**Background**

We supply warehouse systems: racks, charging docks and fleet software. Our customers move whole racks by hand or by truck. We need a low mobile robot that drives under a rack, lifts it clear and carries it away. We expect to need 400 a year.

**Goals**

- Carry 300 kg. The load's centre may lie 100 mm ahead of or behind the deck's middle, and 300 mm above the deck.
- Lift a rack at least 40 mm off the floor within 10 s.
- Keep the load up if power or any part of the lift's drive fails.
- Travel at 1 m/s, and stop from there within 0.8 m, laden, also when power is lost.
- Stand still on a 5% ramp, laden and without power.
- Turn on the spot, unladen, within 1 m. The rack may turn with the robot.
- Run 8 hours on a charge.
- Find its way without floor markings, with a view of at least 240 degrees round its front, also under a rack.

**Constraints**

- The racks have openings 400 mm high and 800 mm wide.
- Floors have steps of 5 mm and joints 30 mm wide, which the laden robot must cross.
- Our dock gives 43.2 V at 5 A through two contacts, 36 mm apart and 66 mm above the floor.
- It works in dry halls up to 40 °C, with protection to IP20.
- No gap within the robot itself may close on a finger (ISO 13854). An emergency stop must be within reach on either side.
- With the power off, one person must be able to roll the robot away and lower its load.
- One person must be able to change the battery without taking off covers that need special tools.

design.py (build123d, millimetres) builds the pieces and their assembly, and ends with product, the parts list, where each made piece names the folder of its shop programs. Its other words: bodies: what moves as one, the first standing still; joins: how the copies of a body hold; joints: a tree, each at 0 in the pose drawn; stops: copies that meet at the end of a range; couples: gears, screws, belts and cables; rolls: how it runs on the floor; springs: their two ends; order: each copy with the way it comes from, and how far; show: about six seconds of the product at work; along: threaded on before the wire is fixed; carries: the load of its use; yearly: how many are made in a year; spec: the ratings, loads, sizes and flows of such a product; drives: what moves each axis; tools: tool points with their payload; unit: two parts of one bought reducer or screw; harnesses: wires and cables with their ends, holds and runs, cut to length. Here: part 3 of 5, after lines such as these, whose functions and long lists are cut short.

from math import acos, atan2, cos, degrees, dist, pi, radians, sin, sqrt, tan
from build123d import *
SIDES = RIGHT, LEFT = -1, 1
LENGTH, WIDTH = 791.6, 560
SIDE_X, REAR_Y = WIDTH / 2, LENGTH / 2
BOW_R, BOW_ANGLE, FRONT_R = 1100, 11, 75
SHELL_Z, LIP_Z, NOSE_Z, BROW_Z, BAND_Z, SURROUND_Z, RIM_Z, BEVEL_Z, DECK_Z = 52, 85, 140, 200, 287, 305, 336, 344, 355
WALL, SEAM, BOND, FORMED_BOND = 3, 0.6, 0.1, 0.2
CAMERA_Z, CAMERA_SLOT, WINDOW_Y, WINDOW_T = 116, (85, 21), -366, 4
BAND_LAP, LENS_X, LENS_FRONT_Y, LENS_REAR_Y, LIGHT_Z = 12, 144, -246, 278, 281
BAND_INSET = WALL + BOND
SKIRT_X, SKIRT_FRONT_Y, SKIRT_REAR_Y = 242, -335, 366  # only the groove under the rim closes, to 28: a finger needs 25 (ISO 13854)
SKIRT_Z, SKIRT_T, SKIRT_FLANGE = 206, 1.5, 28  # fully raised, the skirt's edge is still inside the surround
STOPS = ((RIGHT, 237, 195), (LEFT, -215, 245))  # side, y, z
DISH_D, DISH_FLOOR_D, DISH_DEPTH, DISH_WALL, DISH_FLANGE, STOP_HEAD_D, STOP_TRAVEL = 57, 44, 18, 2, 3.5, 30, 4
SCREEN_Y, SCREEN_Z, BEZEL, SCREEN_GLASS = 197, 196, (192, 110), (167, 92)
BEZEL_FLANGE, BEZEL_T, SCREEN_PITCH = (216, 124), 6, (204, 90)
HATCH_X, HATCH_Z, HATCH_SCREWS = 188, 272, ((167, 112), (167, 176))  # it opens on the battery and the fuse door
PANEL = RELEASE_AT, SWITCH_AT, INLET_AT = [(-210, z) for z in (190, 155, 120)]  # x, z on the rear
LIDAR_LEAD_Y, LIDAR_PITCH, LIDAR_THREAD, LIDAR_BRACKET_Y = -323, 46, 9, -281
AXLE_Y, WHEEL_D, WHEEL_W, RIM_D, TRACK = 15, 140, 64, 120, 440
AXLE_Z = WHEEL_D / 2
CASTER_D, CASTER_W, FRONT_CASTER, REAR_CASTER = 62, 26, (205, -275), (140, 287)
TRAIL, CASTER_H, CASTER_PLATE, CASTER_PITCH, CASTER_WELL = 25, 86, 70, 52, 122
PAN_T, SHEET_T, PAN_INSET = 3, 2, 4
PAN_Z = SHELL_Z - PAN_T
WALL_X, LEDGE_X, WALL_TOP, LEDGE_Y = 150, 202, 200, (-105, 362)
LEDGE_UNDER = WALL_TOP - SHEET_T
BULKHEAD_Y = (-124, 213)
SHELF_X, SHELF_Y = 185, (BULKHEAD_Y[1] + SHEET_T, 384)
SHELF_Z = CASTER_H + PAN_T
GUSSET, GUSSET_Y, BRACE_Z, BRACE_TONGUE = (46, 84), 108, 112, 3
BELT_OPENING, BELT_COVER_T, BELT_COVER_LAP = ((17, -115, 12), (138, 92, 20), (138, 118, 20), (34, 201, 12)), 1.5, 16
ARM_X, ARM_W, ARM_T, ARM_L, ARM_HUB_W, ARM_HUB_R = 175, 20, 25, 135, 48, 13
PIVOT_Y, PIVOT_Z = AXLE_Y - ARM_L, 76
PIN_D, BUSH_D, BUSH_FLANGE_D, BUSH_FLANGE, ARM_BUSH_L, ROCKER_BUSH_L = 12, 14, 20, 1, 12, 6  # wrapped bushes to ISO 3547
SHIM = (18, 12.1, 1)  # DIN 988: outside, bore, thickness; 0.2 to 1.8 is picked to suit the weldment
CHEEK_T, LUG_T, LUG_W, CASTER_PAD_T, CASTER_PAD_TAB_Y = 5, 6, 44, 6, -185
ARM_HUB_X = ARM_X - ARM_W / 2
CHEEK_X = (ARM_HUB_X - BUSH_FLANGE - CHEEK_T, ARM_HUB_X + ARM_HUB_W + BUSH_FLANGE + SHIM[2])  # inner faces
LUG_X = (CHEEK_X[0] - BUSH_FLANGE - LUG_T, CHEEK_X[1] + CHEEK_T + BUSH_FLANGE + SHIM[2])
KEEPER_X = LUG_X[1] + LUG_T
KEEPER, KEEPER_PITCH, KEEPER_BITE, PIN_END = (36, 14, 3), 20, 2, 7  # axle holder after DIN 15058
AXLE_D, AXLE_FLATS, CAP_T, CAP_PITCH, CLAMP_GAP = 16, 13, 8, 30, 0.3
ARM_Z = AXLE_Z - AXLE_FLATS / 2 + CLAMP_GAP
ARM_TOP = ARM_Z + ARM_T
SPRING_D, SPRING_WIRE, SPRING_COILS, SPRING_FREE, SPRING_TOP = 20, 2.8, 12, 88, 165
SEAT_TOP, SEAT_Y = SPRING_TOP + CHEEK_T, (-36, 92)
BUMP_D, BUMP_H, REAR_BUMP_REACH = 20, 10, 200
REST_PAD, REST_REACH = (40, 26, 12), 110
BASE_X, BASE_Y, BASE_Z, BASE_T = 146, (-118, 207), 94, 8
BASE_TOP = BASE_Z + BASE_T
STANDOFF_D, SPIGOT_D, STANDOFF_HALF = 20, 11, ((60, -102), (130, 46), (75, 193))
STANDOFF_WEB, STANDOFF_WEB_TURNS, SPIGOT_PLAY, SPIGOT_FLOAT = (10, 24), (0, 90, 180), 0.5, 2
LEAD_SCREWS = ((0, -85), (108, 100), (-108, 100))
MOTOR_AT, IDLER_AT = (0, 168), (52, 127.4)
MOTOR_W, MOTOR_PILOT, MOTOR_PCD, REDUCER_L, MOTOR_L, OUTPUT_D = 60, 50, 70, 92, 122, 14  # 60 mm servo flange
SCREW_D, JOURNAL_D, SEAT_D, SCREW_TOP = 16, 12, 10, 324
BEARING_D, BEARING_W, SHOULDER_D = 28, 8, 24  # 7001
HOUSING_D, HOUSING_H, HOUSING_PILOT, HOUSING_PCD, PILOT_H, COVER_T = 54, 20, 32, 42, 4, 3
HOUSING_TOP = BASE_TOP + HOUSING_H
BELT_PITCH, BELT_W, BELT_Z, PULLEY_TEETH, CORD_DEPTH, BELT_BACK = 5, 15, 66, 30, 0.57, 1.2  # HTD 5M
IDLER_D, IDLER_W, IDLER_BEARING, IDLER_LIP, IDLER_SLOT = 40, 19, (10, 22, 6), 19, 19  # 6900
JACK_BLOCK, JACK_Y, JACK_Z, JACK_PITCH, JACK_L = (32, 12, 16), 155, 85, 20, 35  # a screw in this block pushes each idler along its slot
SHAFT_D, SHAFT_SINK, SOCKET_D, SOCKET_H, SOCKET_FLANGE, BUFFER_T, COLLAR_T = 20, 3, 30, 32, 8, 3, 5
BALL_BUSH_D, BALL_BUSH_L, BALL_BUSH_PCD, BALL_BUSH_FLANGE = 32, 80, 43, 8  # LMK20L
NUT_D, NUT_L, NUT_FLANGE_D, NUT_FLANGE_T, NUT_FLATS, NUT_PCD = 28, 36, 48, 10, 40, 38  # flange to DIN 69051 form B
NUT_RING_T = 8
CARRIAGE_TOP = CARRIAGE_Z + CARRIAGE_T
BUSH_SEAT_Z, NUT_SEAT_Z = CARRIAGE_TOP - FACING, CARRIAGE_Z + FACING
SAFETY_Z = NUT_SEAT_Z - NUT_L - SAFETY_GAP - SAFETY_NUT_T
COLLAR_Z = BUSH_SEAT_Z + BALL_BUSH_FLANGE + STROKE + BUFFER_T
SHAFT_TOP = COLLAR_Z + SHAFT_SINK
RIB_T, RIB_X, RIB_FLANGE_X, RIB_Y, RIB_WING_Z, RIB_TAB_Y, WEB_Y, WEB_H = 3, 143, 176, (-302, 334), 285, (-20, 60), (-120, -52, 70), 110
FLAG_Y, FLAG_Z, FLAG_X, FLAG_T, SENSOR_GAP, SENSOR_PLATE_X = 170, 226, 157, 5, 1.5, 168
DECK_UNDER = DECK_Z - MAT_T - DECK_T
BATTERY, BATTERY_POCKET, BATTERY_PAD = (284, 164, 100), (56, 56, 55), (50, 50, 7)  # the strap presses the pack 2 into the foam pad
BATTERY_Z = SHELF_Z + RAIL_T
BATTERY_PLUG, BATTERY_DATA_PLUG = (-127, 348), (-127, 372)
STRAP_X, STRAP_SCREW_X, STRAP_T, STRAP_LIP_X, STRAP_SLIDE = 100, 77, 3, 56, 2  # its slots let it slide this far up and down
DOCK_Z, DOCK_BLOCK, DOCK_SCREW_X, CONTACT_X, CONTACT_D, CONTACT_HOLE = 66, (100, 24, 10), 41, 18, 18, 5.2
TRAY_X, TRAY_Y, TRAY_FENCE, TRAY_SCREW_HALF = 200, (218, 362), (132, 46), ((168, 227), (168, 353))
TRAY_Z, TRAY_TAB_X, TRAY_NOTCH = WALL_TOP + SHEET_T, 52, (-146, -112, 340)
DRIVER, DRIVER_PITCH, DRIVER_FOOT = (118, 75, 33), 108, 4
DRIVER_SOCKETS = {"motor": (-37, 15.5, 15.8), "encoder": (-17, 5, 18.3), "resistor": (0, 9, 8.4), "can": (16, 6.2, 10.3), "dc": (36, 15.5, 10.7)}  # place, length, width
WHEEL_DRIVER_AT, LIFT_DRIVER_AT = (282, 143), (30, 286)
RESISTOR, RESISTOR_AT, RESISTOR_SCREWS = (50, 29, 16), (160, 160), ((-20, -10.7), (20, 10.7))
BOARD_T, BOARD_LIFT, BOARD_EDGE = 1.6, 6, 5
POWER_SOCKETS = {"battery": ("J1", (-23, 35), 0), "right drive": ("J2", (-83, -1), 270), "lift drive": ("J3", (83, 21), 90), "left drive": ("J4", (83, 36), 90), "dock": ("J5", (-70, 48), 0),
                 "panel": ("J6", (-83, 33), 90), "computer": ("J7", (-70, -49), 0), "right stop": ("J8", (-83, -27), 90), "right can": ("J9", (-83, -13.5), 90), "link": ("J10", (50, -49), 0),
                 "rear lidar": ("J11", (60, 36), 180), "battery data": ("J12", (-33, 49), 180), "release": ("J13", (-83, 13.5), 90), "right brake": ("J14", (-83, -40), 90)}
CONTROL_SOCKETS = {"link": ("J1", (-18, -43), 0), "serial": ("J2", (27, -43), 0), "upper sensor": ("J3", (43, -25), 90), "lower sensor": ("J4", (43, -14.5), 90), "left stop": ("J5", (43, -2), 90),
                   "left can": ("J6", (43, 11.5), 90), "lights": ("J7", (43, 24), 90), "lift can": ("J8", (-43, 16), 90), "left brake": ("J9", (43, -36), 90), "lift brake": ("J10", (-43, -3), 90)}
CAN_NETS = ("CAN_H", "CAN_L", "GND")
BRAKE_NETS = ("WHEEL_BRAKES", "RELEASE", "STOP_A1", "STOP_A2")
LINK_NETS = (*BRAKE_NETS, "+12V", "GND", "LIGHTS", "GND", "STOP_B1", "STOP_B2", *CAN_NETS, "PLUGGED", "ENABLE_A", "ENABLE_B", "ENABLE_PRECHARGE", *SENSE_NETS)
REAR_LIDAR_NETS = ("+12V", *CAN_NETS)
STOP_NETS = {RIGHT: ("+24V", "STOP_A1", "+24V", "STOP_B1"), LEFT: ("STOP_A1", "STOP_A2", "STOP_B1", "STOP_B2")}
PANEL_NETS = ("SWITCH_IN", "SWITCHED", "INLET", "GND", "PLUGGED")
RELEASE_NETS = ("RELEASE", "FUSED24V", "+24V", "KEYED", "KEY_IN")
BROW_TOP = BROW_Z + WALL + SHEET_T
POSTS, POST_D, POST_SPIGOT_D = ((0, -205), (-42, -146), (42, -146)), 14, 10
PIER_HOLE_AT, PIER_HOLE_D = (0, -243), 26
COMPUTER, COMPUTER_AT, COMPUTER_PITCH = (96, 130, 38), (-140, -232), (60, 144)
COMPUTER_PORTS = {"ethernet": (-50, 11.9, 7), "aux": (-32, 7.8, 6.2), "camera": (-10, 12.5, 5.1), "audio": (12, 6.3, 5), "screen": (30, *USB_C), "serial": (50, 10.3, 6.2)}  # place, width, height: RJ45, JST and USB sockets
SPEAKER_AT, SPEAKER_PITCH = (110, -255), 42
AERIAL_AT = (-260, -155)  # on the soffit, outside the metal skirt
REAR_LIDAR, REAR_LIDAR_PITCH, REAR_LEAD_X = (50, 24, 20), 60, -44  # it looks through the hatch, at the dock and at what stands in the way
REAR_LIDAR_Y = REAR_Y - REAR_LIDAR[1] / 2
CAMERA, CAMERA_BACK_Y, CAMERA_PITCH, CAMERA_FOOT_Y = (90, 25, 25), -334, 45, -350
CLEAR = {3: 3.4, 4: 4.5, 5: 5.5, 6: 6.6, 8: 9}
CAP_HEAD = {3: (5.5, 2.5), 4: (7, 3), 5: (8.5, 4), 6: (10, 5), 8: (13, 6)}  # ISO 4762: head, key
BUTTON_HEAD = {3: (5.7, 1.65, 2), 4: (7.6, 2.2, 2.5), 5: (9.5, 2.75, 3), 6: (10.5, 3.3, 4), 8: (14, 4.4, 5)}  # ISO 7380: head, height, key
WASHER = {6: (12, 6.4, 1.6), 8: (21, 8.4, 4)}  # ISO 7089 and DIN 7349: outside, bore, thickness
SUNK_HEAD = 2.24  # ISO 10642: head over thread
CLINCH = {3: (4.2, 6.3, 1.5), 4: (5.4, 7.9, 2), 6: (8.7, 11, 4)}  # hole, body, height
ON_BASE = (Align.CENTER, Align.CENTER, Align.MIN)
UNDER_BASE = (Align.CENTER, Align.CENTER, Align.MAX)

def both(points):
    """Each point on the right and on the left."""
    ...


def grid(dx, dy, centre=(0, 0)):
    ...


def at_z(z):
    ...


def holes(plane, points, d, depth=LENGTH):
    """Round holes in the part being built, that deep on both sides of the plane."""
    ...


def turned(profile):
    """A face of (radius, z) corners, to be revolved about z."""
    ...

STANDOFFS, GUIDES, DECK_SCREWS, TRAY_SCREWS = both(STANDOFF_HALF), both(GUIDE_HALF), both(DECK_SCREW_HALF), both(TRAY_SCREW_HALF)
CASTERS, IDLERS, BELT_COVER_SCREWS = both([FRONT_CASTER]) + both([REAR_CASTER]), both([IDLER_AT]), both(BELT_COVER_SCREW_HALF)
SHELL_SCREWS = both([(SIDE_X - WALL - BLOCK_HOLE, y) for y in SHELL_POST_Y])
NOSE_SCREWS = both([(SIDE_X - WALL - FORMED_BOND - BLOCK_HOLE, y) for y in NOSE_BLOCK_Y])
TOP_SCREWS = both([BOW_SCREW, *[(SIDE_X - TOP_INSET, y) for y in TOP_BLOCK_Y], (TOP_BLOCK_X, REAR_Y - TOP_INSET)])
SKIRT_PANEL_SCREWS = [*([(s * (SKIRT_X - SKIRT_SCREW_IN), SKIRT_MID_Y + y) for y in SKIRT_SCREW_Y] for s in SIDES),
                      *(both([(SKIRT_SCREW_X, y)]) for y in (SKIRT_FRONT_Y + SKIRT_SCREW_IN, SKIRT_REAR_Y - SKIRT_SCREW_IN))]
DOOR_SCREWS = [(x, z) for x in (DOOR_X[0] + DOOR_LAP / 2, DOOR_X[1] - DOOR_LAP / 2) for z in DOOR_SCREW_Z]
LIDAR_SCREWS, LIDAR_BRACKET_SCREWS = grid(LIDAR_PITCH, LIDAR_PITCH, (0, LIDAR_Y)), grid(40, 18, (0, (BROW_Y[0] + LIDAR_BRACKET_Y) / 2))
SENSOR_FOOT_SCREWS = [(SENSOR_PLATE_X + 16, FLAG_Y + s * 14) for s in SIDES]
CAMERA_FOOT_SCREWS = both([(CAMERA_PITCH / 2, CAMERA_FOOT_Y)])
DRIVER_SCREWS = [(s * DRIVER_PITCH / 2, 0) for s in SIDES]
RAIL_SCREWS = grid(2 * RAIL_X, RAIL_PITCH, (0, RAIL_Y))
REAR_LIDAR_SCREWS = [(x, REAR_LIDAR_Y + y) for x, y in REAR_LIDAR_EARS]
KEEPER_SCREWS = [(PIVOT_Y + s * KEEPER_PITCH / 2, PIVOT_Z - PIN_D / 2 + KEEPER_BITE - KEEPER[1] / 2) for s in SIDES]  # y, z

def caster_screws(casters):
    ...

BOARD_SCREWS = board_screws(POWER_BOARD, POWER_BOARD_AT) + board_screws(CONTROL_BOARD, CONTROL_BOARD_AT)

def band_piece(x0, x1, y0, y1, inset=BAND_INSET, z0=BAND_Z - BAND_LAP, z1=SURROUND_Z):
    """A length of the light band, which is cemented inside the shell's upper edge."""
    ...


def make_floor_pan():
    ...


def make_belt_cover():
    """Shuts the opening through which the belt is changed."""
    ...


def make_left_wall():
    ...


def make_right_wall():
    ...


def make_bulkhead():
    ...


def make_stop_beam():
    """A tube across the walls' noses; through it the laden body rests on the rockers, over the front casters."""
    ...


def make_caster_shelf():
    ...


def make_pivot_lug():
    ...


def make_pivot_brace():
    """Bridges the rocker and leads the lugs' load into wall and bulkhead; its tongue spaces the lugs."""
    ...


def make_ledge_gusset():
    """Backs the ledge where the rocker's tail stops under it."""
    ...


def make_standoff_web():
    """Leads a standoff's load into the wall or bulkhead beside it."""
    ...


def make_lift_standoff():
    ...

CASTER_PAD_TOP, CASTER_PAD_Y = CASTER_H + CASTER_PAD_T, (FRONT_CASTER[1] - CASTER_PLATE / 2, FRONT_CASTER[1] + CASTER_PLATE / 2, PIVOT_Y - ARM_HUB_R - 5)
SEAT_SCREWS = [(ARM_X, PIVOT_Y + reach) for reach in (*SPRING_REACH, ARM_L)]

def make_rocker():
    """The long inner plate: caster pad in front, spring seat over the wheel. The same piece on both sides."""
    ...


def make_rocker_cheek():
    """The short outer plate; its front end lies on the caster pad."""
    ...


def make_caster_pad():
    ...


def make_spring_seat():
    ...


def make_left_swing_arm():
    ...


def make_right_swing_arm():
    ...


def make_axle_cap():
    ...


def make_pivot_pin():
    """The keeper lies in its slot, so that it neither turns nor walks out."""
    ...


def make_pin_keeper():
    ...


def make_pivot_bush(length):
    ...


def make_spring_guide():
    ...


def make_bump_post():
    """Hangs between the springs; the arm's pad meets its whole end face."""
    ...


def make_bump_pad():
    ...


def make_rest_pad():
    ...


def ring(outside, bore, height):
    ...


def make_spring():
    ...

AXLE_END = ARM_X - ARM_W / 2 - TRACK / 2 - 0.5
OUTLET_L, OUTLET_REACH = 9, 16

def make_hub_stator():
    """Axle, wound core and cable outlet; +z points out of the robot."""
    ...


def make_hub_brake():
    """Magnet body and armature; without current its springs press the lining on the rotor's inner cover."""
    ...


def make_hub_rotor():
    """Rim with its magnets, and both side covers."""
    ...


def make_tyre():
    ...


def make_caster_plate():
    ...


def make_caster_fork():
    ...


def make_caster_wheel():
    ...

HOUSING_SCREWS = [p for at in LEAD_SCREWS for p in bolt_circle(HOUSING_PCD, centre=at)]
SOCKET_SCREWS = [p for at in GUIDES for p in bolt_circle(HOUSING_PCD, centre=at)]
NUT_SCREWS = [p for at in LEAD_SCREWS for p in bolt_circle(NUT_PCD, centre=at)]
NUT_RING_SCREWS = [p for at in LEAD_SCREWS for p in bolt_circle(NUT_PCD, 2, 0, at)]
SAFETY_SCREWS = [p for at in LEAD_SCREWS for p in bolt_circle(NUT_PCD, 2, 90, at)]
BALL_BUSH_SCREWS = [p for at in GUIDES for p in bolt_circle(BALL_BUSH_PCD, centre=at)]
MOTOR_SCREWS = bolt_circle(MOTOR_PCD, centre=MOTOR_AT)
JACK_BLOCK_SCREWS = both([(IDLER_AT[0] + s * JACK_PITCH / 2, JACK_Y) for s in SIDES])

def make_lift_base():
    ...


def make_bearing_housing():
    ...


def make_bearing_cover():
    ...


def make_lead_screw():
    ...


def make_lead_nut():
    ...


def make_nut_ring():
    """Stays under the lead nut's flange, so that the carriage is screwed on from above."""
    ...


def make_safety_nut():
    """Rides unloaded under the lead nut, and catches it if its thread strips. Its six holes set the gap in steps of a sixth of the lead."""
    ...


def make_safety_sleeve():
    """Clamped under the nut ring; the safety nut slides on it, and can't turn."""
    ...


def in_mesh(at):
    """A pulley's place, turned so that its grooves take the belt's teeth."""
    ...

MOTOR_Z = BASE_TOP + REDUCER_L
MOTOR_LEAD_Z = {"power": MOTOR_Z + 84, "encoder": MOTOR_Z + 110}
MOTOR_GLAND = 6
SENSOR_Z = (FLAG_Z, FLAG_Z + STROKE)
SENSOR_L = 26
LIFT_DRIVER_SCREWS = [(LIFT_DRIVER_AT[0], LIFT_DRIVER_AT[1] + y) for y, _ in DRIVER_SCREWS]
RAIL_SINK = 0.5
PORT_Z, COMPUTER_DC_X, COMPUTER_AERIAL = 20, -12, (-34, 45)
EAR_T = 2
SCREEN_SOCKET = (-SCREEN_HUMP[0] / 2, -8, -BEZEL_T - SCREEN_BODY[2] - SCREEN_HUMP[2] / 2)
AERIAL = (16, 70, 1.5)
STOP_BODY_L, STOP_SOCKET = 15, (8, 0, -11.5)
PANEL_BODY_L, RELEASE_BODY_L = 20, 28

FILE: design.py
def make_main_switch():
    with BuildPart() as switch:  # body and latching button as one
        revolve(turned([(0, -PANEL_BODY_L), (8, -PANEL_BODY_L), (8, 0), (9.5, 0), (9, 1.5), (6.2, 1.5), (6.2, 0.5), (5.8, 0.5), (5.8, 1.5), (0, 1.5)]), Axis.Z)
    return switch.part


def make_charge_inlet():
    with BuildPart() as inlet:
        revolve(turned([(0, -PANEL_BODY_L), (8, -PANEL_BODY_L), (8, 0), (9.5, 0), (9.5, 1.5), (6.2, 1.5), (6.2, -9), (0, -9)]), Axis.Z)
        with Locations((0, 0, -9)), PolarLocations(3.2, 3, 90):
            Cylinder(1.2, 7, align=ON_BASE)
    return inlet.part


def make_release_switch():
    with BuildPart() as switch:  # body and lock barrel as one, without the key
        revolve(turned([(0, -RELEASE_BODY_L), (8, -RELEASE_BODY_L), (8, 0), (9.5, 0), (9, 1.5), (0, 1.5)]), Axis.Z)
        Box(1.5, 7, 20, mode=Mode.SUBTRACT)
    return switch.part


def make_brake_resistor():
    l, w, h = RESISTOR
    with BuildPart() as resistor:
        Box(l, w, EAR_T, align=ON_BASE)
        Box(l, w / 2, h, align=ON_BASE)
        with Locations((0, 0, h)), GridLocations(0, 4, 1, 3):
            Box(l, 1.5, 2, align=UNDER_BASE, mode=Mode.SUBTRACT)
        holes(Plane.XY, RESISTOR_SCREWS, CLEAR[3])
    return resistor.part


LIGHT_INSET, LIGHT_H, LIGHT_SHORT = BAND_INSET + WALL + BOND, 10, 6


def make_front_light():
    return band_piece(LENS_X + LIGHT_SHORT, WIDTH, -REAR_Y - 1, LENS_FRONT_Y - LIGHT_SHORT, LIGHT_INSET, LIGHT_Z - LIGHT_H / 2, LIGHT_Z + LIGHT_H / 2)

def make_rear_light():
    return band_piece(LENS_X + LIGHT_SHORT, WIDTH, LENS_REAR_Y + LIGHT_SHORT, REAR_Y, LIGHT_INSET, LIGHT_Z - LIGHT_H / 2, LIGHT_Z + LIGHT_H / 2)


MOUNT_W, MOUNT_H = 13, 4


def make_tie_mount():
    with BuildPart() as mount:
        Box(MOUNT_W, MOUNT_W, 1.2, align=ON_BASE)
        Box(8, 5, MOUNT_H, align=ON_BASE)
        with Locations((0, 0, 1.2)):
            Box(4.5, 5, 1.6, align=ON_BASE, mode=Mode.SUBTRACT)
    return mount.part


def make_grommet():
    r = PIER_HOLE_D / 2
    with BuildPart() as grommet:
        revolve(turned([(r - 3, -SHEET_T - 2, 1), (r + 2, -SHEET_T - 2, 1), (r + 2, -SHEET_T), (r, -SHEET_T), (r, 0), (r + 2, 0), (r + 2, 2, 1), (r - 3, 2, 1)]), Axis.Z)
    return grommet.part


# ---------------------------------------------------------------- standard parts
def socket_screw(size, length, head, top, key):
    """head: the (radius, z) corners from the shank round to the top face."""
    with BuildPart() as screw:
        revolve(turned([(0, -length), (0.38 * size, -length), (size / 2, 0.12 * size - length), *head, (0, top)]), Axis.Z)
        with BuildSketch(at_z(top)):
            RegularPolygon(key / 2, 6, major_radius=False)
        extrude(amount=-0.4 * size, mode=Mode.SUBTRACT)
    return screw.part


def make_cap_screw(size, length):
    d, key = CAP_HEAD[size]
    return socket_screw(size, length, [(size / 2, 0), (d / 2, 0), (d / 2, 0.9 * size), (0.45 * d, size)], size, key)


def make_button_screw(size, length):
    d, h, key = BUTTON_HEAD[size]
    return socket_screw(size, length, [(size / 2, 0), (d / 2, 0), (d / 2, 0.2 * h), (0.42 * d, 0.65 * h), (0.62 * key, h)], h, key)


def make_sunk_screw(size, length):
    return socket_screw(size, length, [(size / 2, size * (1 - SUNK_HEAD) / 2), (size * SUNK_HEAD / 2, 0)], 0, BUTTON_HEAD[size][2])


LOW_SCREW_L = {"Door screw": 6, "Skirt screw": 14}


def make_low_screw(length):
    return socket_screw(4, length, [(2, 0), (4, 0), (4, 0.4), (3.5, 0.9)], 0.9, 2)


def make_set_screw(size, length):
    return socket_screw(size, length, [(size / 2, 0)], 0, size / 2)


def make_nut(size, flats, height, collar=0):
    with BuildPart() as nut:
        with BuildSketch():
            RegularPolygon(flats / 2, 6, major_radius=False)
        extrude(amount=height)
        if collar:
            Cylinder(0.45 * flats, height + collar, align=ON_BASE)
        Hole(size / 2)
    return nut.part


def make_clinch_nut(size):
    hole, body, height = CLINCH[size]
    with BuildPart() as nut:
        Cylinder(body / 2, height, align=ON_BASE)
        Cylinder(hole / 2, 0.9, align=UNDER_BASE)
        Hole(size / 2)
    return nut.part


def make_insert(size, length):
    with BuildPart() as insert:
        Cylinder((size + 1) / 2, length, align=UNDER_BASE)
        Hole(size / 2)
    return insert.part


def make_hex_screw(size, length, flats, height):
    with BuildPart() as screw:
        with BuildSketch():
            RegularPolygon(flats / 2, 6, major_radius=False)
        extrude(amount=height)
        revolve(turned([(0, -length), (0.38 * size, -length), (size / 2, 0.12 * size - length), (size / 2, 0), (0, 0)]), Axis.Z)
    return screw.part


# ---------------------------------------------------------------- where the copies go
UP, DOWN, AHEAD, BEHIND, ACROSS = (0, 0, 1), (0, 0, -1), (0, -1, 0), (0, 1, 0), (1, 0, 0)
HAND = {RIGHT: "right", LEFT: "left"}
NUMBERED_SIDES = list(enumerate(SIDES, 1))
WALLS, RIBS = {RIGHT: "Right wall-1", LEFT: "Left wall-1"}, {RIGHT: "Right rib-1", LEFT: "Left rib-1"}
ARMS = {RIGHT: "Right swing arm-1", LEFT: "Left swing arm-1"}
SKIRTS = ["Side skirt-1", "Side skirt-2", "Front skirt-1", "Rear skirt-1"]


def beside(side):
    return (side, 0, 0)


def upright(points, z):
    return [Pos(x, y, z) for x, y in points]


def hanging(points, z):
    return [Pos(x, y, z) * Rot(X=180) for x, y in points]


def rearward(points, y):
    return [Pos(x, y, z) * Rot(X=-90) for x, z in points]


def forward(points, y):
    return [Pos(x, y, z) * Rot(X=90) for x, z in points]


def outward(side, x, y, z, way=1):
    return Pos(side * x, y, z) * Rot(Y=90 * side * way)


def on_flank(side, x, y, z):
    return Location(Plane((side * x, y, z), x_dir=BEHIND, z_dir=(side, 0, 0)))


def on_unit(place, points, z, flipped=False):
    return [place * Pos(x, y, z) * Rot(X=180 * flipped) for x, y in points]


def turned_over(z):
    """The right copy is the left one upside down."""
    return [Pos(Z=2 * z) * Rot(Y=180), Pos()]


def facing_out(points, z):
    return [Pos(x, y, z) * Rot(Z=180 * (x < 0)) for x, y in points]


def on_edge(x, thickness):
    """A plate on each side, with its inner face that far from the middle."""
    return [Pos(X=-x - thickness), Pos(X=x)]


def on_pivots(faces):
    """Along each pivot pin, at (x, the way that the piece faces)."""
    return [outward(s, x, PIVOT_Y, PIVOT_Z, way) for s in SIDES for x, way in faces]


HUBS = [outward(s, TRACK / 2, AXLE_Y, AXLE_Z) for s in SIDES]
SPRINGS, BUMP_POSTS = both(SEAT_SCREWS[:2]), both(SEAT_SCREWS[2:])
BUMP_PADS = both([(ARM_X, AXLE_Y, ARM_TOP), (ARM_X, PIVOT_Y + REAR_BUMP_REACH, SEAT_TOP)])
REST_PADS = both([((sum(CHEEK_X) + CHEEK_T) / 2, PIVOT_Y - REST_REACH)])
JACKS = both([(IDLER_AT[0], JACK_Z)])
DRIVERS = [on_flank(s, WALL_X + SHEET_T, *WHEEL_DRIVER_AT) for s in SIDES] + [Pos(*LIFT_DRIVER_AT, TRAY_Z) * Rot(Z=90)]
RESISTORS = [on_flank(s, WALL_X + SHEET_T, *RESISTOR_AT) for s in SIDES]
DISHES = [outward(s, SIDE_X, y, z) for s, y, z in STOPS]
STOP_SWITCHES = [dish * Pos(Z=-DISH_DEPTH) * Rot(Z=turn) for dish, turn in zip(DISHES, (180, 0))]  # the sockets look down, away from the skirt
SCREEN = on_flank(LEFT, SIDE_X - WALL, SCREEN_Y, SCREEN_Z)
SCREW_PULLEYS, MOTOR_PULLEY = [in_mesh(at) for at in LEAD_SCREWS], in_mesh(MOTOR_AT)
SCREW_BEARINGS = {k: upright(LEAD_SCREWS, HOUSING_TOP - n * BEARING_W) for k, n in (("lower", 2), ("upper", 1))}
IDLER_BEARINGS = {k: upright(IDLERS, BELT_Z - n * IDLER_BEARING[2]) for k, n in (("upper", 0), ("lower", 1))}
SENSORS = [outward(LEFT, FLAG_X + SENSOR_GAP, FLAG_Y, z) for z in SENSOR_Z]
PANEL_Y, BOARD_Z, CAP_Z = REAR_Y - WALL, TRAY_Z + BOARD_LIFT, AXLE_Z - AXLE_FLATS / 2 - CAP_T
BROW_UNIT_SCREWS = grid(*COMPUTER_PITCH, COMPUTER_AT) + grid(SPEAKER_PITCH, SPEAKER_PITCH, SPEAKER_AT)
CONTACTS, CONTACT_NUT_H, LUG_RING_T = both([(CONTACT_X, DOCK_Z)]), 4.7, 0.8
SET_SCREW_L, LOCKNUT_H = 8, 8

# piece: {use: places}; the copies are numbered in this order
PLACES = {
    "Clinch nut M3": {HAND[s]: on_unit(place, RESISTOR_SCREWS, -SHEET_T, True) for s, place in zip(SIDES, RESISTORS)},
    "Clinch nut M6": {
        "shelf": upright(caster_screws(CASTERS[2:]), SHELF_Z),
        **{f"{HAND[s]} rib": hanging([p for p in DECK_SCREWS if p[0] * s > 0], DECK_UNDER - RIB_T) for s in SIDES}},
    "Clinch nut M4": {
        **{f"{HAND[s]} driver": on_unit(place, DRIVER_SCREWS, -SHEET_T, True) for s, place in zip(SIDES, DRIVERS)},
        **{f"{HAND[s]} hatch": forward([(s * x, z) for x, z in HATCH_SCREWS], PANEL_Y - SHEET_T) for s in SIDES},
        **{f"{HAND[s]} ledge": hanging([p for p in TRAY_SCREWS + SENSOR_FOOT_SCREWS if p[0] * s > 0], LEDGE_UNDER) for s in SIDES},
        "shelf": forward(both([(DOCK_SCREW_X, DOCK_Z), (STRAP_SCREW_X, DOCK_Z)]), SHELF_Y[1] - PAN_T),
        "pan": upright(BELT_COVER_SCREWS, SHELL_Z),
        "tray": hanging(LIFT_DRIVER_SCREWS, WALL_TOP),
        "brow": hanging(BROW_UNIT_SCREWS, BROW_Z + WALL),
        "lidar": upright(LIDAR_BRACKET_SCREWS, BROW_TOP),
        "camera": upright(CAMERA_FOOT_SCREWS, SHELL_Z + SHEET_T),
        **{skirt: hanging(points, DECK_UNDER - SKIRT_T) for skirt, points in zip(SKIRTS, SKIRT_PANEL_SCREWS)},
        "door": forward(DOOR_SCREWS, SKIRT_REAR_Y - 2 * SKIRT_T)},
    "Button screw M3x6": {
        "boards": upright(BOARD_SCREWS, BOARD_Z + BOARD_T),
        "rear lidar": upright(REAR_LIDAR_SCREWS, BOARD_Z + EAR_T),
        **{f"{HAND[s]} resistor": on_unit(place, RESISTOR_SCREWS, EAR_T) for s, place in zip(SIDES, RESISTORS)},
        "screen": on_unit(SCREEN, grid(*SCREEN_PITCH), -BEZEL_T - 2, True),
        "camera": rearward(both([(CAMERA_PITCH / 2, CAMERA_Z)]), CAMERA_BACK_Y + SHEET_T)},
    "Button screw M4x8": {
        **{f"{name} driver": on_unit(place, DRIVER_SCREWS, DRIVER_FOOT) for name, place in zip(("right", "left", "lift"), DRIVERS)},
        "tray": upright(TRAY_SCREWS, TRAY_Z),
        **{f"{HAND[s]} keeper": [outward(s, KEEPER_X + KEEPER[2], y, z) for y, z in KEEPER_SCREWS] for s in SIDES},
        "sensors": upright(SENSOR_FOOT_SCREWS, TRAY_Z),
        "strap": rearward(both([(STRAP_SCREW_X, DOCK_Z)]), SHELF_Y[1] + STRAP_T),
        "hatch": rearward(both(HATCH_SCREWS), REAR_Y),
        "camera": hanging(CAMERA_FOOT_SCREWS, PAN_Z),
        "shell": hanging(SHELL_SCREWS, PAN_Z),
        "nose": hanging(NOSE_SCREWS, PAN_Z),
        "brow": upright(BROW_UNIT_SCREWS, BROW_TOP + DRIVER_FOOT),
        "belt cover": hanging(BELT_COVER_SCREWS, PAN_Z - BELT_COVER_T)},
    "Button screw M4x16": {"dock": rearward(both([(DOCK_SCREW_X, DOCK_Z)]), SHELF_Y[1] + DOCK_BLOCK[2])},
    "Button screw M5x16": {"foot": hanging(POSTS, PAN_Z), "head": upright(POSTS, BROW_TOP)},
    "Button screw M6x10": {
        **{f"{HAND[s]} caster": hanging(caster_screws([at]), CASTER_H - 3) for s, at in zip(SIDES, CASTERS)},
        "rear casters": hanging(caster_screws(CASTERS[2:]), CASTER_H - 3),
        **{f"{HAND[s]} guides": upright([p for p in SPRINGS if p[0] * s > 0], SEAT_TOP) for s in SIDES},
        "idlers": hanging(IDLERS, BELT_Z - IDLER_BEARING[2] - WASHER[6][2])},
    "Cap screw M5x16": {
        "sockets": upright(SOCKET_SCREWS, BASE_TOP + SOCKET_FLANGE),
        "reducer": hanging(MOTOR_SCREWS, BASE_Z),
        "motor": upright(MOTOR_SCREWS, MOTOR_Z + 7),
        "nut rings": upright(NUT_RING_SCREWS, NUT_SEAT_Z),
        "bushes": upright(BALL_BUSH_SCREWS, BUSH_SEAT_Z + BALL_BUSH_FLANGE)},
    "Cap screw M5x25": {"nuts": upright(NUT_SCREWS, CARRIAGE_TOP), "jacks": hanging(JACK_BLOCK_SCREWS, BASE_Z - JACK_BLOCK[2])},
    "Cap screw M8x20": {
        "base": upright(STANDOFFS, BASE_TOP + WASHER[8][2]),
        "idlers": upright(IDLERS, BASE_TOP + WASHER[8][2]),
        "shafts": hanging(GUIDES, BASE_Z),
        "collars": upright(GUIDES, SHAFT_TOP + COLLAR_T)},
    "Sunk screw M4x10": {
        "surround": upright(TOP_SCREWS, SURROUND_Z + WALL),
        "rails": upright(RAIL_SCREWS, BATTERY_Z - RAIL_SINK),
        "lidar": upright(LIDAR_SCREWS, BROW_Z + WALL),
        "lidar bracket": hanging(LIDAR_BRACKET_SCREWS, BROW_Z)},
    "Washer M8": {"base": upright(STANDOFFS, BASE_TOP), "idlers": upright(IDLERS, BASE_TOP)},
    "Buffer": {"lower": upright(GUIDES, BASE_TOP + SOCKET_H), "upper": upright(GUIDES, COLLAR_Z - BUFFER_T)},
    "Insert M4": {"foot": hanging(SHELL_SCREWS, SHELL_Z), "top": upright(TOP_SCREWS, SURROUND_Z), "nose": hanging(NOSE_SCREWS, SHELL_Z)},
    "Sensor nut": {"inner": [outward(LEFT, SENSOR_PLATE_X, FLAG_Y, z, -1) for z in SENSOR_Z], "outer": [outward(LEFT, SENSOR_PLATE_X + SHEET_T, FLAG_Y, z) for z in SENSOR_Z]},
    "Contact nut": {"first": forward(CONTACTS, SHELF_Y[1]), "second": forward(CONTACTS, SHELF_Y[1] - CONTACT_NUT_H - LUG_RING_T)},
}


def placed(piece, shape):
    return [place * shape for places in PLACES[piece].values() for place in places]


def each(places, shape):
    return [place * shape for place in places]


def used(piece, *uses):
    """The names of a piece's copies for those uses."""
    return [f"{piece}-{k}" for k, use in enumerate((use for use, places in PLACES[piece].items() for _ in places), 1) if use in uses]


def copies(piece, count, first=1):
    return [f"{piece}-{k}" for k in range(first, first + count)]


def pair(piece, k):
    """The two copies on side k."""
    return copies(piece, 2, 2 * k - 1)


# ---------------------------------------------------------------- wiring
# Rails   38.4 V, 25 A: battery, main fuse, two 40 A DC contactors in series, 10 A fuse to each servo driver;
#         the precharge relay opens with the second contactor, and the controller reads the voltage behind each before it starts.
#         From 46 V each wheel driver's chopper burns what the motors feed back in its 10 ohm resistor (210 W; a laden stop is 190 J)
#         43.2 V, 5 A: dock contacts or charge inlet, each through a diode, 7.5 A fuse, to the battery; a plug in the inlet holds the contactors open
#         12 V, 5 A (3.2 A drawn): converter behind the main switch: 4 A to the computer (and from it lidar, camera, screen, speaker);
#         1.1 A to control board, limit sensors and rear lidar; 1.5 A to the lights. These fuses reset themselves; at 67 C they hold 0.6 of their rating
#         24 V, 1.8 A (1.6 A drawn): converter behind the main switch or the release key, with an electronic fuse: coils and brakes, through both stop buttons
#         5 V and 3.3 V, 0.1 A: regulators on the control board
# Right and left hub motor with Hall sensors and encoder: servo drivers 1 and 2, by the "hub" harnesses
# Lift motor and its encoder: servo driver 3, by "Lift motor" and "Lift encoder"
# The three 24 V brakes, in their motors' harnesses: two relays on the control board. Channel A of the stop buttons carries the brakes' current
# and channel B the relays' coils, so either channel applies them, whatever the drivers or the controller do
# The release key takes the 24 V from the stop buttons, which drops the contactors, and gives it to the brakes. It has its own fuse at the
# battery, so it works with the robot switched off, and from the charger if the battery is flat
# Limit sensors, left stop button and lights: control board; right stop button and rear lidar: power board
# Drivers, rear lidar and the battery's charge gauge share one CAN bus
MOUNTS, HARNESSES = [], []
DRIVER_PLUGS = {"motor": "pluggable 5.08 3", "encoder": "JST PH 8", "resistor": "JST VH 2", "can": "JST XH 3", "dc": "pluggable 5.08 2"}
COMPUTER_PLUGS = {"ethernet": "RJ45", "aux": "JST XH 2", "camera": "USB-A", "audio": "JST PH 2", "serial": "JST XH 3", "screen": "USB-C"}


def end(on, by, at, out, row, **more):
    return {"on": on, "by": by, "at": tuple(at), "out": tuple(out), "row": tuple(row), **more}


def on_power(socket):
    return {"board": "Power board-1", "ref": POWER_SOCKETS[socket][0], "out": UP, "keyed": "by a label"}


def on_control(socket):
    return {**on_power("link"), "board": "Control board-1", "ref": CONTROL_SOCKETS[socket][0]}


def on_driver(k, socket):
    place = DRIVERS[k - 1] * Pos(DRIVER_SOCKETS[socket][0], 0, DRIVER[2])
    return end(f"Servo driver-{k}", DRIVER_PLUGS[socket], place.position, place.z_axis.direction, place.y_axis.direction)


def on_computer(port):
    return end("Computer-1", COMPUTER_PLUGS[port], (COMPUTER_AT[0] + COMPUTER[0] / 2, COMPUTER_AT[1] + COMPUTER_PORTS[port][0], BROW_TOP + PORT_Z), ACROSS, BEHIND)


def on_stop(k):
    place = STOP_SWITCHES[k - 1] * Pos(STOP_SOCKET)
    return end(f"Stop switch-{k}", "JST PH 4", place.position, place.x_axis.direction, place.y_axis.direction)


def on_panel(on, at, depth, pitch):
    return end(on, "solder", (at[0], REAR_Y - depth, at[1]), AHEAD, ACROSS, pitch=pitch)


def tie(on, at, along, d, normal=UP):
    """Sticks a mount on that copy, and ties a bundle of that diameter to it."""
    MOUNTS.append((Location(Plane(at, x_dir=along, z_dir=normal)), on))
    return {"tie": f"Tie mount-{len(MOUNTS)}", "at": tuple(Vector(at) + Vector(normal) * (MOUNT_H + d / 2)), "along": along}


def tape(on, at, along):
    return {"by": "tape", "on": on, "at": at, "along": along}


def lane(holds):
    """Holds in a row, with a millimetre of slack between each two."""
    return [holds[0], *[item for a, b in zip(holds, holds[1:]) for item in (round(dist(a["at"], b["at"])) + 1, b)]]


def on_ledge(side, x, places, d):
    return lane([tie(WALLS[side], (side * x, y, WALL_TOP), BEHIND, d) for y in places])


def wires(size, amps, nets, colours, a="a", b="b", first=1):
    """Pin to pin, from pin `first` at end a."""
    return [[net, f"{a}.{first + k}", f"{b}.{1 + k}", f"{size} silicone {colour}", amps] for k, (net, colour) in enumerate(zip(nets, colours.split()))]


def harness(name, after, ends, trunk, *branches, cover=None, fork=None, **conductors):
    """The trunk leads from end a to the fork, or to end b; each branch from the fork to the end that it names last."""
    holds = [item for run in (trunk, *branches) for item in run if isinstance(item, dict)]
    named = lambda run: [f"hold {holds.index(item) + 1}" if isinstance(item, dict) else item for item in run]
    via = ["a", *named(trunk), "fork" if fork else "b"]
    HARNESSES.append({"name": name, "after": after, "ends": dict(zip("abcd", ends)), "holds": {**dict(zip(named(holds), holds)), **({"fork": fork} if fork else {})},
                      "runs": [{"via": via, **({"cover": cover} if cover else {})}, *(["fork", *named(branch)] for branch in branches)], **conductors})


PHASES = ("U", "V", "W"), "yellow green blue"
FEEDBACK = ("+5V", "0V", "HALL_U", "HALL_V", "HALL_W", "A", "B", "Z"), "red black yellow green blue white grey violet"
CAN_WIRES = wires("AWG26", 0.05, CAN_NETS, "yellow green black")
LIGHT_WIRES = wires("AWG24", 0.7, ("LIGHTS", "LIGHT_DATA", "GND"), "red green black")
INNER_LANE, MIDDLE_LANE, OUTER_LANE, REAR_LANE, LANE_Y = 161, 177, 192, 353, (-68, 22, 112, 202)
STRIP_IN = LIGHT_INSET + WALL / 2


def brake_wires(net, amps, **ends):
    return wires("AWG24", amps, (net, "GND"), "brown white", **ends)


def drive_wires(name):
    return wires("AWG16", 8, ("GND", f"DRIVE_{name}"), "black red")


# Supply
POCKET_Z = BATTERY_Z + BATTERY[2] - BATTERY_POCKET[2]
harness("Battery lead", "Battery-1", [on_power("battery"), end("Battery-1", "XT60 2", (*BATTERY_PLUG, POCKET_Z), UP, ACROSS)],
        [124, (BATTERY_PLUG[0], 335, 249), (BATTERY_PLUG[0], 347, 215)], cover="braid", wires=wires("AWG12", 25, ("GND", "BATTERY"), "black red"))
harness("Battery data", "Battery-1", [on_power("battery data"), end("Battery-1", "JST XH 3", (*BATTERY_DATA_PLUG, POCKET_Z), UP, beside(-1))],
        [54, (-139, 343, 233), (-143, 352, 222), tape("Board tray-1", (TRAY_NOTCH[0] + 1.4, 352, TRAY_Z - 1), DOWN), 70], cover="twisted", wires=CAN_WIRES)
harness("Right drive", "@tray", [on_power("right drive"), on_driver(1, "dc")], [145, (-199, 290, 243), (-213, 297, 218), (-214, 314, 162)], wires=drive_wires("RIGHT"))
harness("Lift drive", "@tray", [on_power("lift drive"), on_driver(3, "dc")], [98, (-12, 310, 260), (16, 319, 268)], wires=drive_wires("LIFT"))
harness("Left drive", "@tray", [on_power("left drive"), on_driver(2, "dc")],
        [106, (-21, 337, 248), (-14, 351, 222), *lane([tie("Board tray-1", (x, REAR_LANE, TRAY_Z), ACROSS, 5.8) for x in (26, 90, 154)]),
         145, (192, 349, 210), (213, 338, 192), (218, 322, 160)], wires=drive_wires("LEFT"))
harness("Dock", "@tray", [on_power("dock"), *[end(f"Dock contact-{k}", "ring M5", (s * CONTACT_X, SHELF_Y[1] - CONTACT_NUT_H, DOCK_Z), beside(-1), AHEAD, after="Contact nut-3") for k, s in NUMBERED_SIDES]],
        [86, (-166, 339, 242), (-160, 343, 222), tie("Board tray-1", (-OUTER_LANE, 346, TRAY_Z), beside(-1), 5), 110, (-211, 348, 192), (-180, 352, 170),
         tie(WALLS[RIGHT], (-WALL_X - SHEET_T, REAR_LANE, 140), DOWN, 5, beside(-1)), 120, (-180, 355, 108), (-200, 358, 78), tie("Floor pan-1", (-170, 360, SHELL_Z), ACROSS, 5), 96], [53, "b"], [95, (-22, 360, 62), (-4, 373, 66), "c"],
        cover="braid", fork=tie("Floor pan-1", (-75, 360, SHELL_Z), ACROSS, 5), wires=wires("AWG18", 5, ["GND"], "black") + wires("AWG18", 5, ["DOCK"], "red", b="c", first=2))
harness("Panel", "@shell", [on_power("panel"), on_panel("Main switch-1", SWITCH_AT, PANEL_BODY_L, 6), on_panel("Charge inlet-1", INLET_AT, PANEL_BODY_L, 4.5)],
        [105, (-202, 322, 245), (-222, 330, 220)], [58, (-216, 352, 158), "b"], [95, (-218, 348, 128), "c"], cover="braid", fork={"at": (-224, 338, 182), "along": DOWN},
        wires=wires("AWG18", 2.2, PANEL_NETS[:2], "orange brown") + wires("AWG18", 5, PANEL_NETS[2:4], "red black", b="c", first=3) + [[PANEL_NETS[4], "a.5", "c.3", "AWG22 silicone blue", 0.01]])
harness("Release key", "@shell", [on_power("release"), on_panel("Release switch-1", RELEASE_AT, RELEASE_BODY_L, 2.6)],
        [110, (-197, 304, 234), (-208, 318, 215), (-209, 345, 193)], cover="braid", wires=wires("AWG22", 1.6, RELEASE_NETS, "white yellow red brown orange"))
harness("Computer supply", "@brow", [end("Computer-1", "JST VH 2", (COMPUTER_AT[0] + COMPUTER_DC_X, COMPUTER_AT[1] + COMPUTER[1] / 2, BROW_TOP + PORT_Z), BEHIND, ACROSS), on_power("computer")],
        [100, *on_ledge(RIGHT, INNER_LANE, LANE_Y, 3.4), 76, (-163, 219, 218), (-170, 229, 241)], cover="twisted", wires=wires("AWG22", 2.2, ("COMPUTER", "GND"), "red black"))

# Motors
for k, s in NUMBERED_SIDES:
    harness(f"{HAND[s].title()} hub", "@tray",
            [end(f"Hub stator-{k}", "lead", (s * (TRACK / 2 + AXLE_END - OUTLET_L / 2), AXLE_Y + OUTLET_REACH, AXLE_Z), BEHIND, UP, pitch=0.5), on_driver(k, "motor"), on_driver(k, "encoder"),
             on_power("right brake") if s == RIGHT else on_control("left brake")],
            [140, (s * 159, 85, 84), tie(WALLS[s], (s * (WALL_X + SHEET_T), 150, 98), BEHIND, 7.2, beside(s)), 100, (s * 178, 200, 99)],
            [60, (s * 216, 241, 132), "b"], [75, (s * 210, 260, 130), "c"],
            [104, (s * 221, 235, 140), tape(WALLS[s], (s * (LEDGE_X + 1.6), 244, WALL_TOP - 1), UP), 52 if s == RIGHT else 68, (s * 196, 246, 231), "d"],
            cover="braid", fork={"at": (s * 207, 228, 108), "along": (s * 0.4, 0.6, 0.7)},
            wires=wires("AWG18", 8, *PHASES) + wires("AWG28", 0.1, *FEEDBACK, b="c", first=4) + brake_wires("WHEEL_BRAKES", 0.5, b="d", first=12))
    harness(f"{HAND[s].title()} resistor", "@tray", [end(f"Brake resistor-{k}", "lead", (RESISTORS[k - 1] * Pos(RESISTOR[0] / 2, 0, RESISTOR[2] / 2)).position, BEHIND, UP, pitch=4), on_driver(k, "resistor")],
            [140, (s * 180, 210, 166), (s * 203, 250, 170), (s * 208, 276, 156)], cover="twisted", wires=wires("AWG20", 4.6, ("CHOPPER+", "CHOPPER-"), "white white"))
GLANDS = {name: end("Lift motor-1", "lead", (MOTOR_AT[0], MOTOR_AT[1] + MOTOR_W / 2 + MOTOR_GLAND, z), BEHIND, ACROSS, pitch=1) for name, z in MOTOR_LEAD_Z.items()}
harness("Lift motor", "@tray", [GLANDS["power"], on_driver(3, "motor"), on_control("lift brake")], [24], [60, (20, 245, 270), "b"], [135, (30, 252, 284), (72, 274, 255), "c"],
        cover="braid", fork={"at": (3, 228, 277), "along": (0.4, 0.9, 0)}, wires=wires("AWG18", 7, *PHASES) + brake_wires("LIFT_BRAKE", 0.3, b="c", first=4))
harness("Lift encoder", "@tray", [GLANDS["encoder"], on_driver(3, "encoder")], [124, (14, 245, 300), (29, 268, 275)], cover="braid", wires=wires("AWG28", 0.1, *FEEDBACK))

# Signals
LINK_COLOURS = "brown white orange orange red black red black violet violet yellow green black blue white white white grey grey grey grey grey"
LINK_WIRES = [thick if net in BRAKE_NETS + STOP_NETS[LEFT] else thin  # all that lies behind the 24 V fuse is thick
              for net, thick, thin in zip(LINK_NETS, wires("AWG24", 1.4, LINK_NETS, LINK_COLOURS), wires("AWG26", 0.7, LINK_NETS, LINK_COLOURS))]
harness("Board link", "@tray", [on_power("link"), on_control("link")],
        [70, (-44, 234, 238), *lane([tie("Board tray-1", (x, TRAY_Y[0] + SHEET_T, 238), ACROSS, 7.6, BEHIND) for x in (-5, 58)]), 70, (96, 238, 240)],
        cover="braid", wires=LINK_WIRES)
harness("Right CAN", "@tray", [on_power("right can"), on_driver(1, "can")], [133, (-198, 275, 234), (-210, 282, 205), (-206, 295, 155)], cover="twisted", wires=CAN_WIRES)
harness("Left CAN", "@tray", [on_control("left can"), on_driver(2, "can")], [150, (182, 298, 236), (207, 298, 210), (207, 298, 156)], cover="twisted", wires=CAN_WIRES)
harness("Lift CAN", "@tray", [on_control("lift can"), on_driver(3, "can")], [96, (72, 302, 250), (42, 302, 260)], cover="twisted", wires=CAN_WIRES)

harness("Serial", "@brow", [on_computer("serial"), on_control("serial")],
        [95, *lane([tie("Brow plate-1", (x, -170, BROW_TOP), ACROSS, 2.4) for x in (0, 120)]), 130, (155, -150, 211),
         *on_ledge(LEFT, INNER_LANE, LANE_Y, 2.4), 70, (158, 222, 216), (153, 234, 233)],
        cover="twisted", wires=wires("AWG26", 0.02, ("RX>TX", "TX>RX", "GND"), "white blue black"))
for k, name, way in ((1, "lower", [140, (200, 184, 226), (193, 235, 233), (176, 264, 238)]),
                     (2, "upper", [80, (201, 174, 314), (182, 182, 292), tie("Sensor bracket-1", (SENSOR_PLATE_X + SHEET_T, FLAG_Y + 14, 272), DOWN, 3, ACROSS), 115, (175, 205, 246), (168, 248, 245)])):
    harness(f"{name.title()} sensor", "@tray", [end(f"Limit sensor-{k}", "lead", (FLAG_X + SENSOR_GAP + SENSOR_L, FLAG_Y, SENSOR_Z[k - 1]), ACROSS, BEHIND, pitch=1), on_control(f"{name} sensor")], way,
            cables=[{"kind": "3x0.14 cable", "d": 2.9, "from": "a", "to": "b", "cores": [["+12V", "1", "1", "brown", 0.02], [name.upper(), "2", "2", "black", 0.01], ["GND", "3", "3", "blue", 0.02]]}])
harness("Right stop", "@shell", [on_stop(1), on_power("right stop")],
        [88, (-244, 240, 169), (-226, 248, 162), (-208, 257, 174), tape(WALLS[RIGHT], (-LEDGE_X - 1.9, 259, WALL_TOP - 1), UP), 52, (-196, 260, 231)], wires=wires("AWG24", 1.4, STOP_NETS[RIGHT], "red orange red violet"))
harness("Left stop", "@shell", [on_stop(2), on_control("left stop")],
        [62, (253, -207, 216), *lane([tie("Soffit-1", (256, y, BROW_Z + WALL), BEHIND, 4) for y in (-168, -105)]), 148, (253, -74, 198), (238, -46, 191), (212, -26, 201),
         *on_ledge(LEFT, OUTER_LANE, (12, 130), 4), 116, tie("Board tray-1", (OUTER_LANE, 245, TRAY_Z), BEHIND, 4), 90, (190, 276, 217), (179, 285, 237)],
        cover="braid", wires=wires("AWG24", 1.4, STOP_NETS[LEFT], "orange orange violet violet"))
harness("Rear lidar", "@tray", [end("Rear lidar-1", "lead", (-REAR_LIDAR[0] / 2, REAR_LIDAR_Y + 4, BOARD_Z + 6), beside(-1), BEHIND, pitch=1), on_power("rear lidar")],
        [39, (-40, 384, 208), tape("Board tray-1", (REAR_LEAD_X, SKIRT_REAR_Y, TRAY_Z + 1.6), AHEAD), 70, (REAR_LEAD_X, 345, 216), (REAR_LEAD_X, 333, 232)],
        cover="twisted", wires=wires("AWG26", 0.2, REAR_LIDAR_NETS, "red yellow green black"))

# The computer's sensors and screen
harness("Lidar data", "Computer-1", [end("Lidar-1", "lead", (-7, LIDAR_LEAD_Y, BROW_Z), UP, ACROSS), on_computer("ethernet")], [110, (-10, -312, 228), (-32, -286, 230)],
        cables=[{"kind": "Cat6", "d": 4, "from": "a", "to": "b"}])
harness("Lidar supply", "Computer-1", [end("Lidar-1", "lead", (7, LIDAR_LEAD_Y, BROW_Z), UP, ACROSS, pitch=1.5), on_computer("aux")], [148, (6, -312, 220), (-2, -280, 223), (-40, -265, 223)],
        cover="twisted", wires=wires("AWG24", 0.25, ("+12V", "GND"), "red black"))
harness("Camera", "@brow", [end("Camera-1", "USB-C", (0, CAMERA_BACK_Y, CAMERA_Z), BEHIND, ACROSS), on_computer("camera")],
        [122, (0, -276, 120), (0, -252, 134), (0, -226, 141), {"tie": "Brow post-1", "at": (0, POSTS[0][1] - POST_D / 2 - 2, 160), "along": UP}, 140, (0, -232, 190), (-2, -243, 206), (-22, -244, 228)], cables=[{"kind": "USB cable", "d": 4, "from": "a", "to": "b", "amps": 0.4}])
harness("Screen", "@shell", [on_computer("screen"), end("Screen-1", "USB-C", (SCREEN * Pos(SCREEN_SOCKET)).position, AHEAD, UP)],
        [108, *lane([tie("Brow plate-1", (x, -198, BROW_TOP), ACROSS, 4) for x in (30, 145)]), 150, (172, -170, 211),
         *on_ledge(LEFT, MIDDLE_LANE, (-68, 12), 4), 149, (192, 46, 212), (220, 60, 197), (246, 86, 188)], cables=[{"kind": "USB cable", "d": 4, "from": "a", "to": "b", "amps": 0.6}])
harness("Speaker", "Speaker-1", [on_computer("audio"), end("Speaker-1", "solder", (SPEAKER_AT[0] - 15, SPEAKER_AT[1], BROW_TOP + 18), beside(-1), BEHIND, pitch=4)],
        [125, tape("Brow plate-1", (25, -221, BROW_TOP + 1.2), ACROSS), 85], cover="twisted", wires=wires("AWG26", 0.8, ("SPEAKER+", "SPEAKER-"), "red black"))
harness("Aerial", "@brow", [end("Aerial-1", "lead", (AERIAL_AT[0], AERIAL_AT[1] + AERIAL[1] / 2, BROW_Z + WALL + 1), BEHIND, ACROSS),
                            end("Computer-1", "U.FL", Vector(*COMPUTER_AT, BROW_TOP) + (*COMPUTER_AERIAL, COMPUTER[2]), UP, ACROSS, exit=BEHIND)],
        [26, tape("Soffit-1", (AERIAL_AT[0], -95, BROW_Z + WALL + 0.7), BEHIND), 130, (-255, -66, 199), (-238, -54, 193), (-206, -62, 200), tape(WALLS[RIGHT], (-OUTER_LANE, -90, WALL_TOP + 0.7), AHEAD),
         120, (-186, -128, 216), (-178, -160, 244)], cables=[{"kind": "coax", "d": 1.13, "from": "a", "to": "b"}])


# The four lights are one chain: left rear, left front, right front, right rear
def bow_end(k, side):
    angle = atan2(LENS_X + LIGHT_SHORT, BOW_R)
    at = (side * (BOW_R - STRIP_IN) * sin(angle), BOW_R - REAR_Y - (BOW_R - STRIP_IN) * cos(angle), LIGHT_Z)
    return end(f"Front light-{k}", "solder", at, (-side * cos(angle), -sin(angle), 0), UP, pitch=3)


harness("Light feed", "@shell", [on_control("lights"), end("Rear light-2", "solder", (212, REAR_Y - STRIP_IN, LIGHT_Z - LIGHT_H / 2), DOWN, ACROSS, pitch=3)],
        [60, (177, 311, 233), tie("Board tray-1", (OUTER_LANE, 316, TRAY_Z), ACROSS, 2.8), 130, (222, 328, 203), (229, 350, 184), (222, 380, 182), tape("Shell-1", (212, PANEL_Y - 1.5, 205), UP), 72], cover="twisted", wires=LIGHT_WIRES)
harness("Front lights", "Front light-1", [bow_end(k, s) for k, s in NUMBERED_SIDES], [99, *lane([tape("Front band-1", (s * 50, STRIP_IN - REAR_Y + 1, LIGHT_Z), ACROSS) for s in SIDES]), 99], cover="twisted", wires=LIGHT_WIRES)
for k, s in NUMBERED_SIDES:
    x = s * (SIDE_X - STRIP_IN)
    harness(f"{HAND[s].title()} lights", "Front light-1",
            [end(f"Front light-{k}", "solder", (x, LENS_FRONT_Y - LIGHT_SHORT, LIGHT_Z), BEHIND, UP, pitch=3), end(f"Rear light-{k}", "solder", (x, LENS_REAR_Y + LIGHT_SHORT, LIGHT_Z), AHEAD, UP, pitch=3)],
            [135, *lane([tape(f"Side band-{k}", (x, y, LIGHT_Z), BEHIND) for y in (-118, 16, 150)]), 135], cover="twisted", wires=LIGHT_WIRES)


if __name__ == "__main__":
    assembly = Compound(children=[
        make_floor_pan(),  # Floor pan-1
        make_right_wall(),  # Right wall-1
        make_left_wall(),  # Left wall-1
        *each([Pos(Y=y) for y in BULKHEAD_Y], make_bulkhead()),  # Bulkhead
        make_stop_beam(),  # Stop beam-1
        make_caster_shelf(),  # Caster shelf-1
        *each(on_edge(LUG_X[0], LUG_T) + on_edge(LUG_X[1], LUG_T), make_pivot_lug()),  # Pivot lug
        *each(upright(STANDOFFS, SHELL_Z), make_lift_standoff()),  # Lift standoff
        *each([Pos(s * x, y, SHELL_Z) * Rot(Z=s * turn - 90) for s in SIDES for (x, y), turn in zip(STANDOFF_HALF, STANDOFF_WEB_TURNS)], make_standoff_web()),  # Standoff web
        *each([Pos(Y=BULKHEAD_Y[0] + LUG_T / 2) * Rot(Z=turn) for turn in (180, 0)], make_pivot_brace()),  # Pivot brace
        *each(facing_out(both([(WALL_X + SHEET_T, GUSSET_Y)]), LEDGE_UNDER), make_ledge_gusset()),  # Ledge gusset
        Pos(Z=PAN_Z - BELT_COVER_T) * make_belt_cover(),  # Belt cover-1
        *each(upright(CASTERS, 0), make_caster_plate()),  # Caster plate
        *each(upright(CASTERS, 0), make_caster_fork()),  # Caster fork
        *each([outward(LEFT, x, y + TRAIL, CASTER_D / 2) for x, y in CASTERS], make_caster_wheel()),  # Caster wheel
        *each(on_edge(CHEEK_X[0], CHEEK_T), make_rocker()),  # Rocker
        *each(on_edge(CHEEK_X[1], CHEEK_T), make_rocker_cheek()),  # Rocker cheek
        *each(turned_over(CASTER_H + CASTER_PAD_T / 2), make_caster_pad()),  # Caster pad
        *each(turned_over(SPRING_TOP + CHEEK_T / 2), make_spring_seat()),  # Spring seat
        make_right_swing_arm(),  # Right swing arm-1
        make_left_swing_arm(),  # Left swing arm-1
        *each(on_pivots([(ARM_HUB_X, -1), (ARM_HUB_X + ARM_HUB_W, 1)]), make_pivot_bush(ARM_BUSH_L)),  # Pivot bush
        *each(on_pivots([(CHEEK_X[0], -1), (CHEEK_X[1] + CHEEK_T, 1)]), make_pivot_bush(ROCKER_BUSH_L)),  # Rocker bush
        *each(on_pivots([(CHEEK_X[1], -1), (LUG_X[1], -1)]), ring(*SHIM)),  # Pivot shim
        *each([outward(s, KEEPER_X, PIVOT_Y, PIVOT_Z) * Rot(Z=90 - 90 * s) for s in SIDES], make_pivot_pin()),  # Pivot pin
        *each(on_edge(KEEPER_X, KEEPER[2]), make_pin_keeper()),  # Pin keeper
        *each(upright(both([(ARM_X, AXLE_Y)]), CAP_Z), make_axle_cap()),  # Axle cap
        *each(hanging(grid(2 * ARM_X, CAP_PITCH, (0, AXLE_Y)), CAP_Z), make_cap_screw(6, 20)),  # Cap screw M6x20
        *each(HUBS, make_hub_stator()),  # Hub stator
        *each(HUBS, make_hub_brake()),  # Hub brake
        *each([hub * Pos(Z=z) for hub in HUBS for z in (-26, 16)], ring(35, 17.02, 10)),  # Hub bearing
        *each(HUBS, make_hub_rotor()),  # Hub rotor
        *each(HUBS, make_tyre()),  # Tyre
        *each(upright(SPRINGS, SPRING_TOP), make_spring_guide()),  # Spring guide
        *each(upright(SPRINGS, ARM_TOP), make_spring()),  # Spring
        *each(upright(BUMP_POSTS, SPRING_TOP), make_bump_post()),  # Bump post
        *each(upright(BUMP_POSTS, SEAT_TOP), make_button_screw(6, 16)),  # Button screw M6x16
        *each([Pos(at) for at in BUMP_PADS], make_bump_pad()),  # Bump pad
        *each(upright(REST_PADS, CASTER_PAD_TOP), make_rest_pad()),  # Rest pad
        *each(hanging(SPRINGS, ARM_Z), make_nut(8, 13, 6.8, 2.4)),  # Droop nut
        *each(upright(STANDOFFS, BASE_Z - SHIM[2]), ring(*SHIM)),  # Base shim
        Pos(Z=BASE_Z) * make_lift_base(),  # Lift base-1
        *each(upright(LEAD_SCREWS, BASE_TOP), make_bearing_housing()),  # Bearing housing
        *each(sum(SCREW_BEARINGS.values(), []), ring(BEARING_D, 17.6, BEARING_W)),  # Screw bearing outer
        *each(sum(SCREW_BEARINGS.values(), []), ring(17.5, JOURNAL_D, BEARING_W)),  # Screw bearing inner
        *each(upright(LEAD_SCREWS, HOUSING_TOP), make_bearing_cover()),  # Bearing cover
        *each(upright(HOUSING_SCREWS, HOUSING_TOP + COVER_T), make_cap_screw(5, 30)),  # Cap screw M5x30
        *each(SCREW_PULLEYS, make_lead_screw()),  # Lead screw
        *each(upright(LEAD_SCREWS, NUT_SEAT_Z), make_lead_nut()),  # Lead nut
        *each(upright(LEAD_SCREWS, NUT_SEAT_Z - NUT_FLANGE_T - NUT_RING_T), make_nut_ring()),  # Nut ring
        *each(upright(LEAD_SCREWS, SAFETY_Z), make_safety_nut()),  # Safety nut
        *each(upright(SAFETY_SCREWS, SAFETY_Z), make_safety_sleeve()),  # Safety sleeve
        *each(hanging(SAFETY_SCREWS, SAFETY_Z), make_cap_screw(5, 40)),  # Cap screw M5x40
        *placed("Cap screw M5x25", make_cap_screw(5, 25)),  # Cap screw M5x25
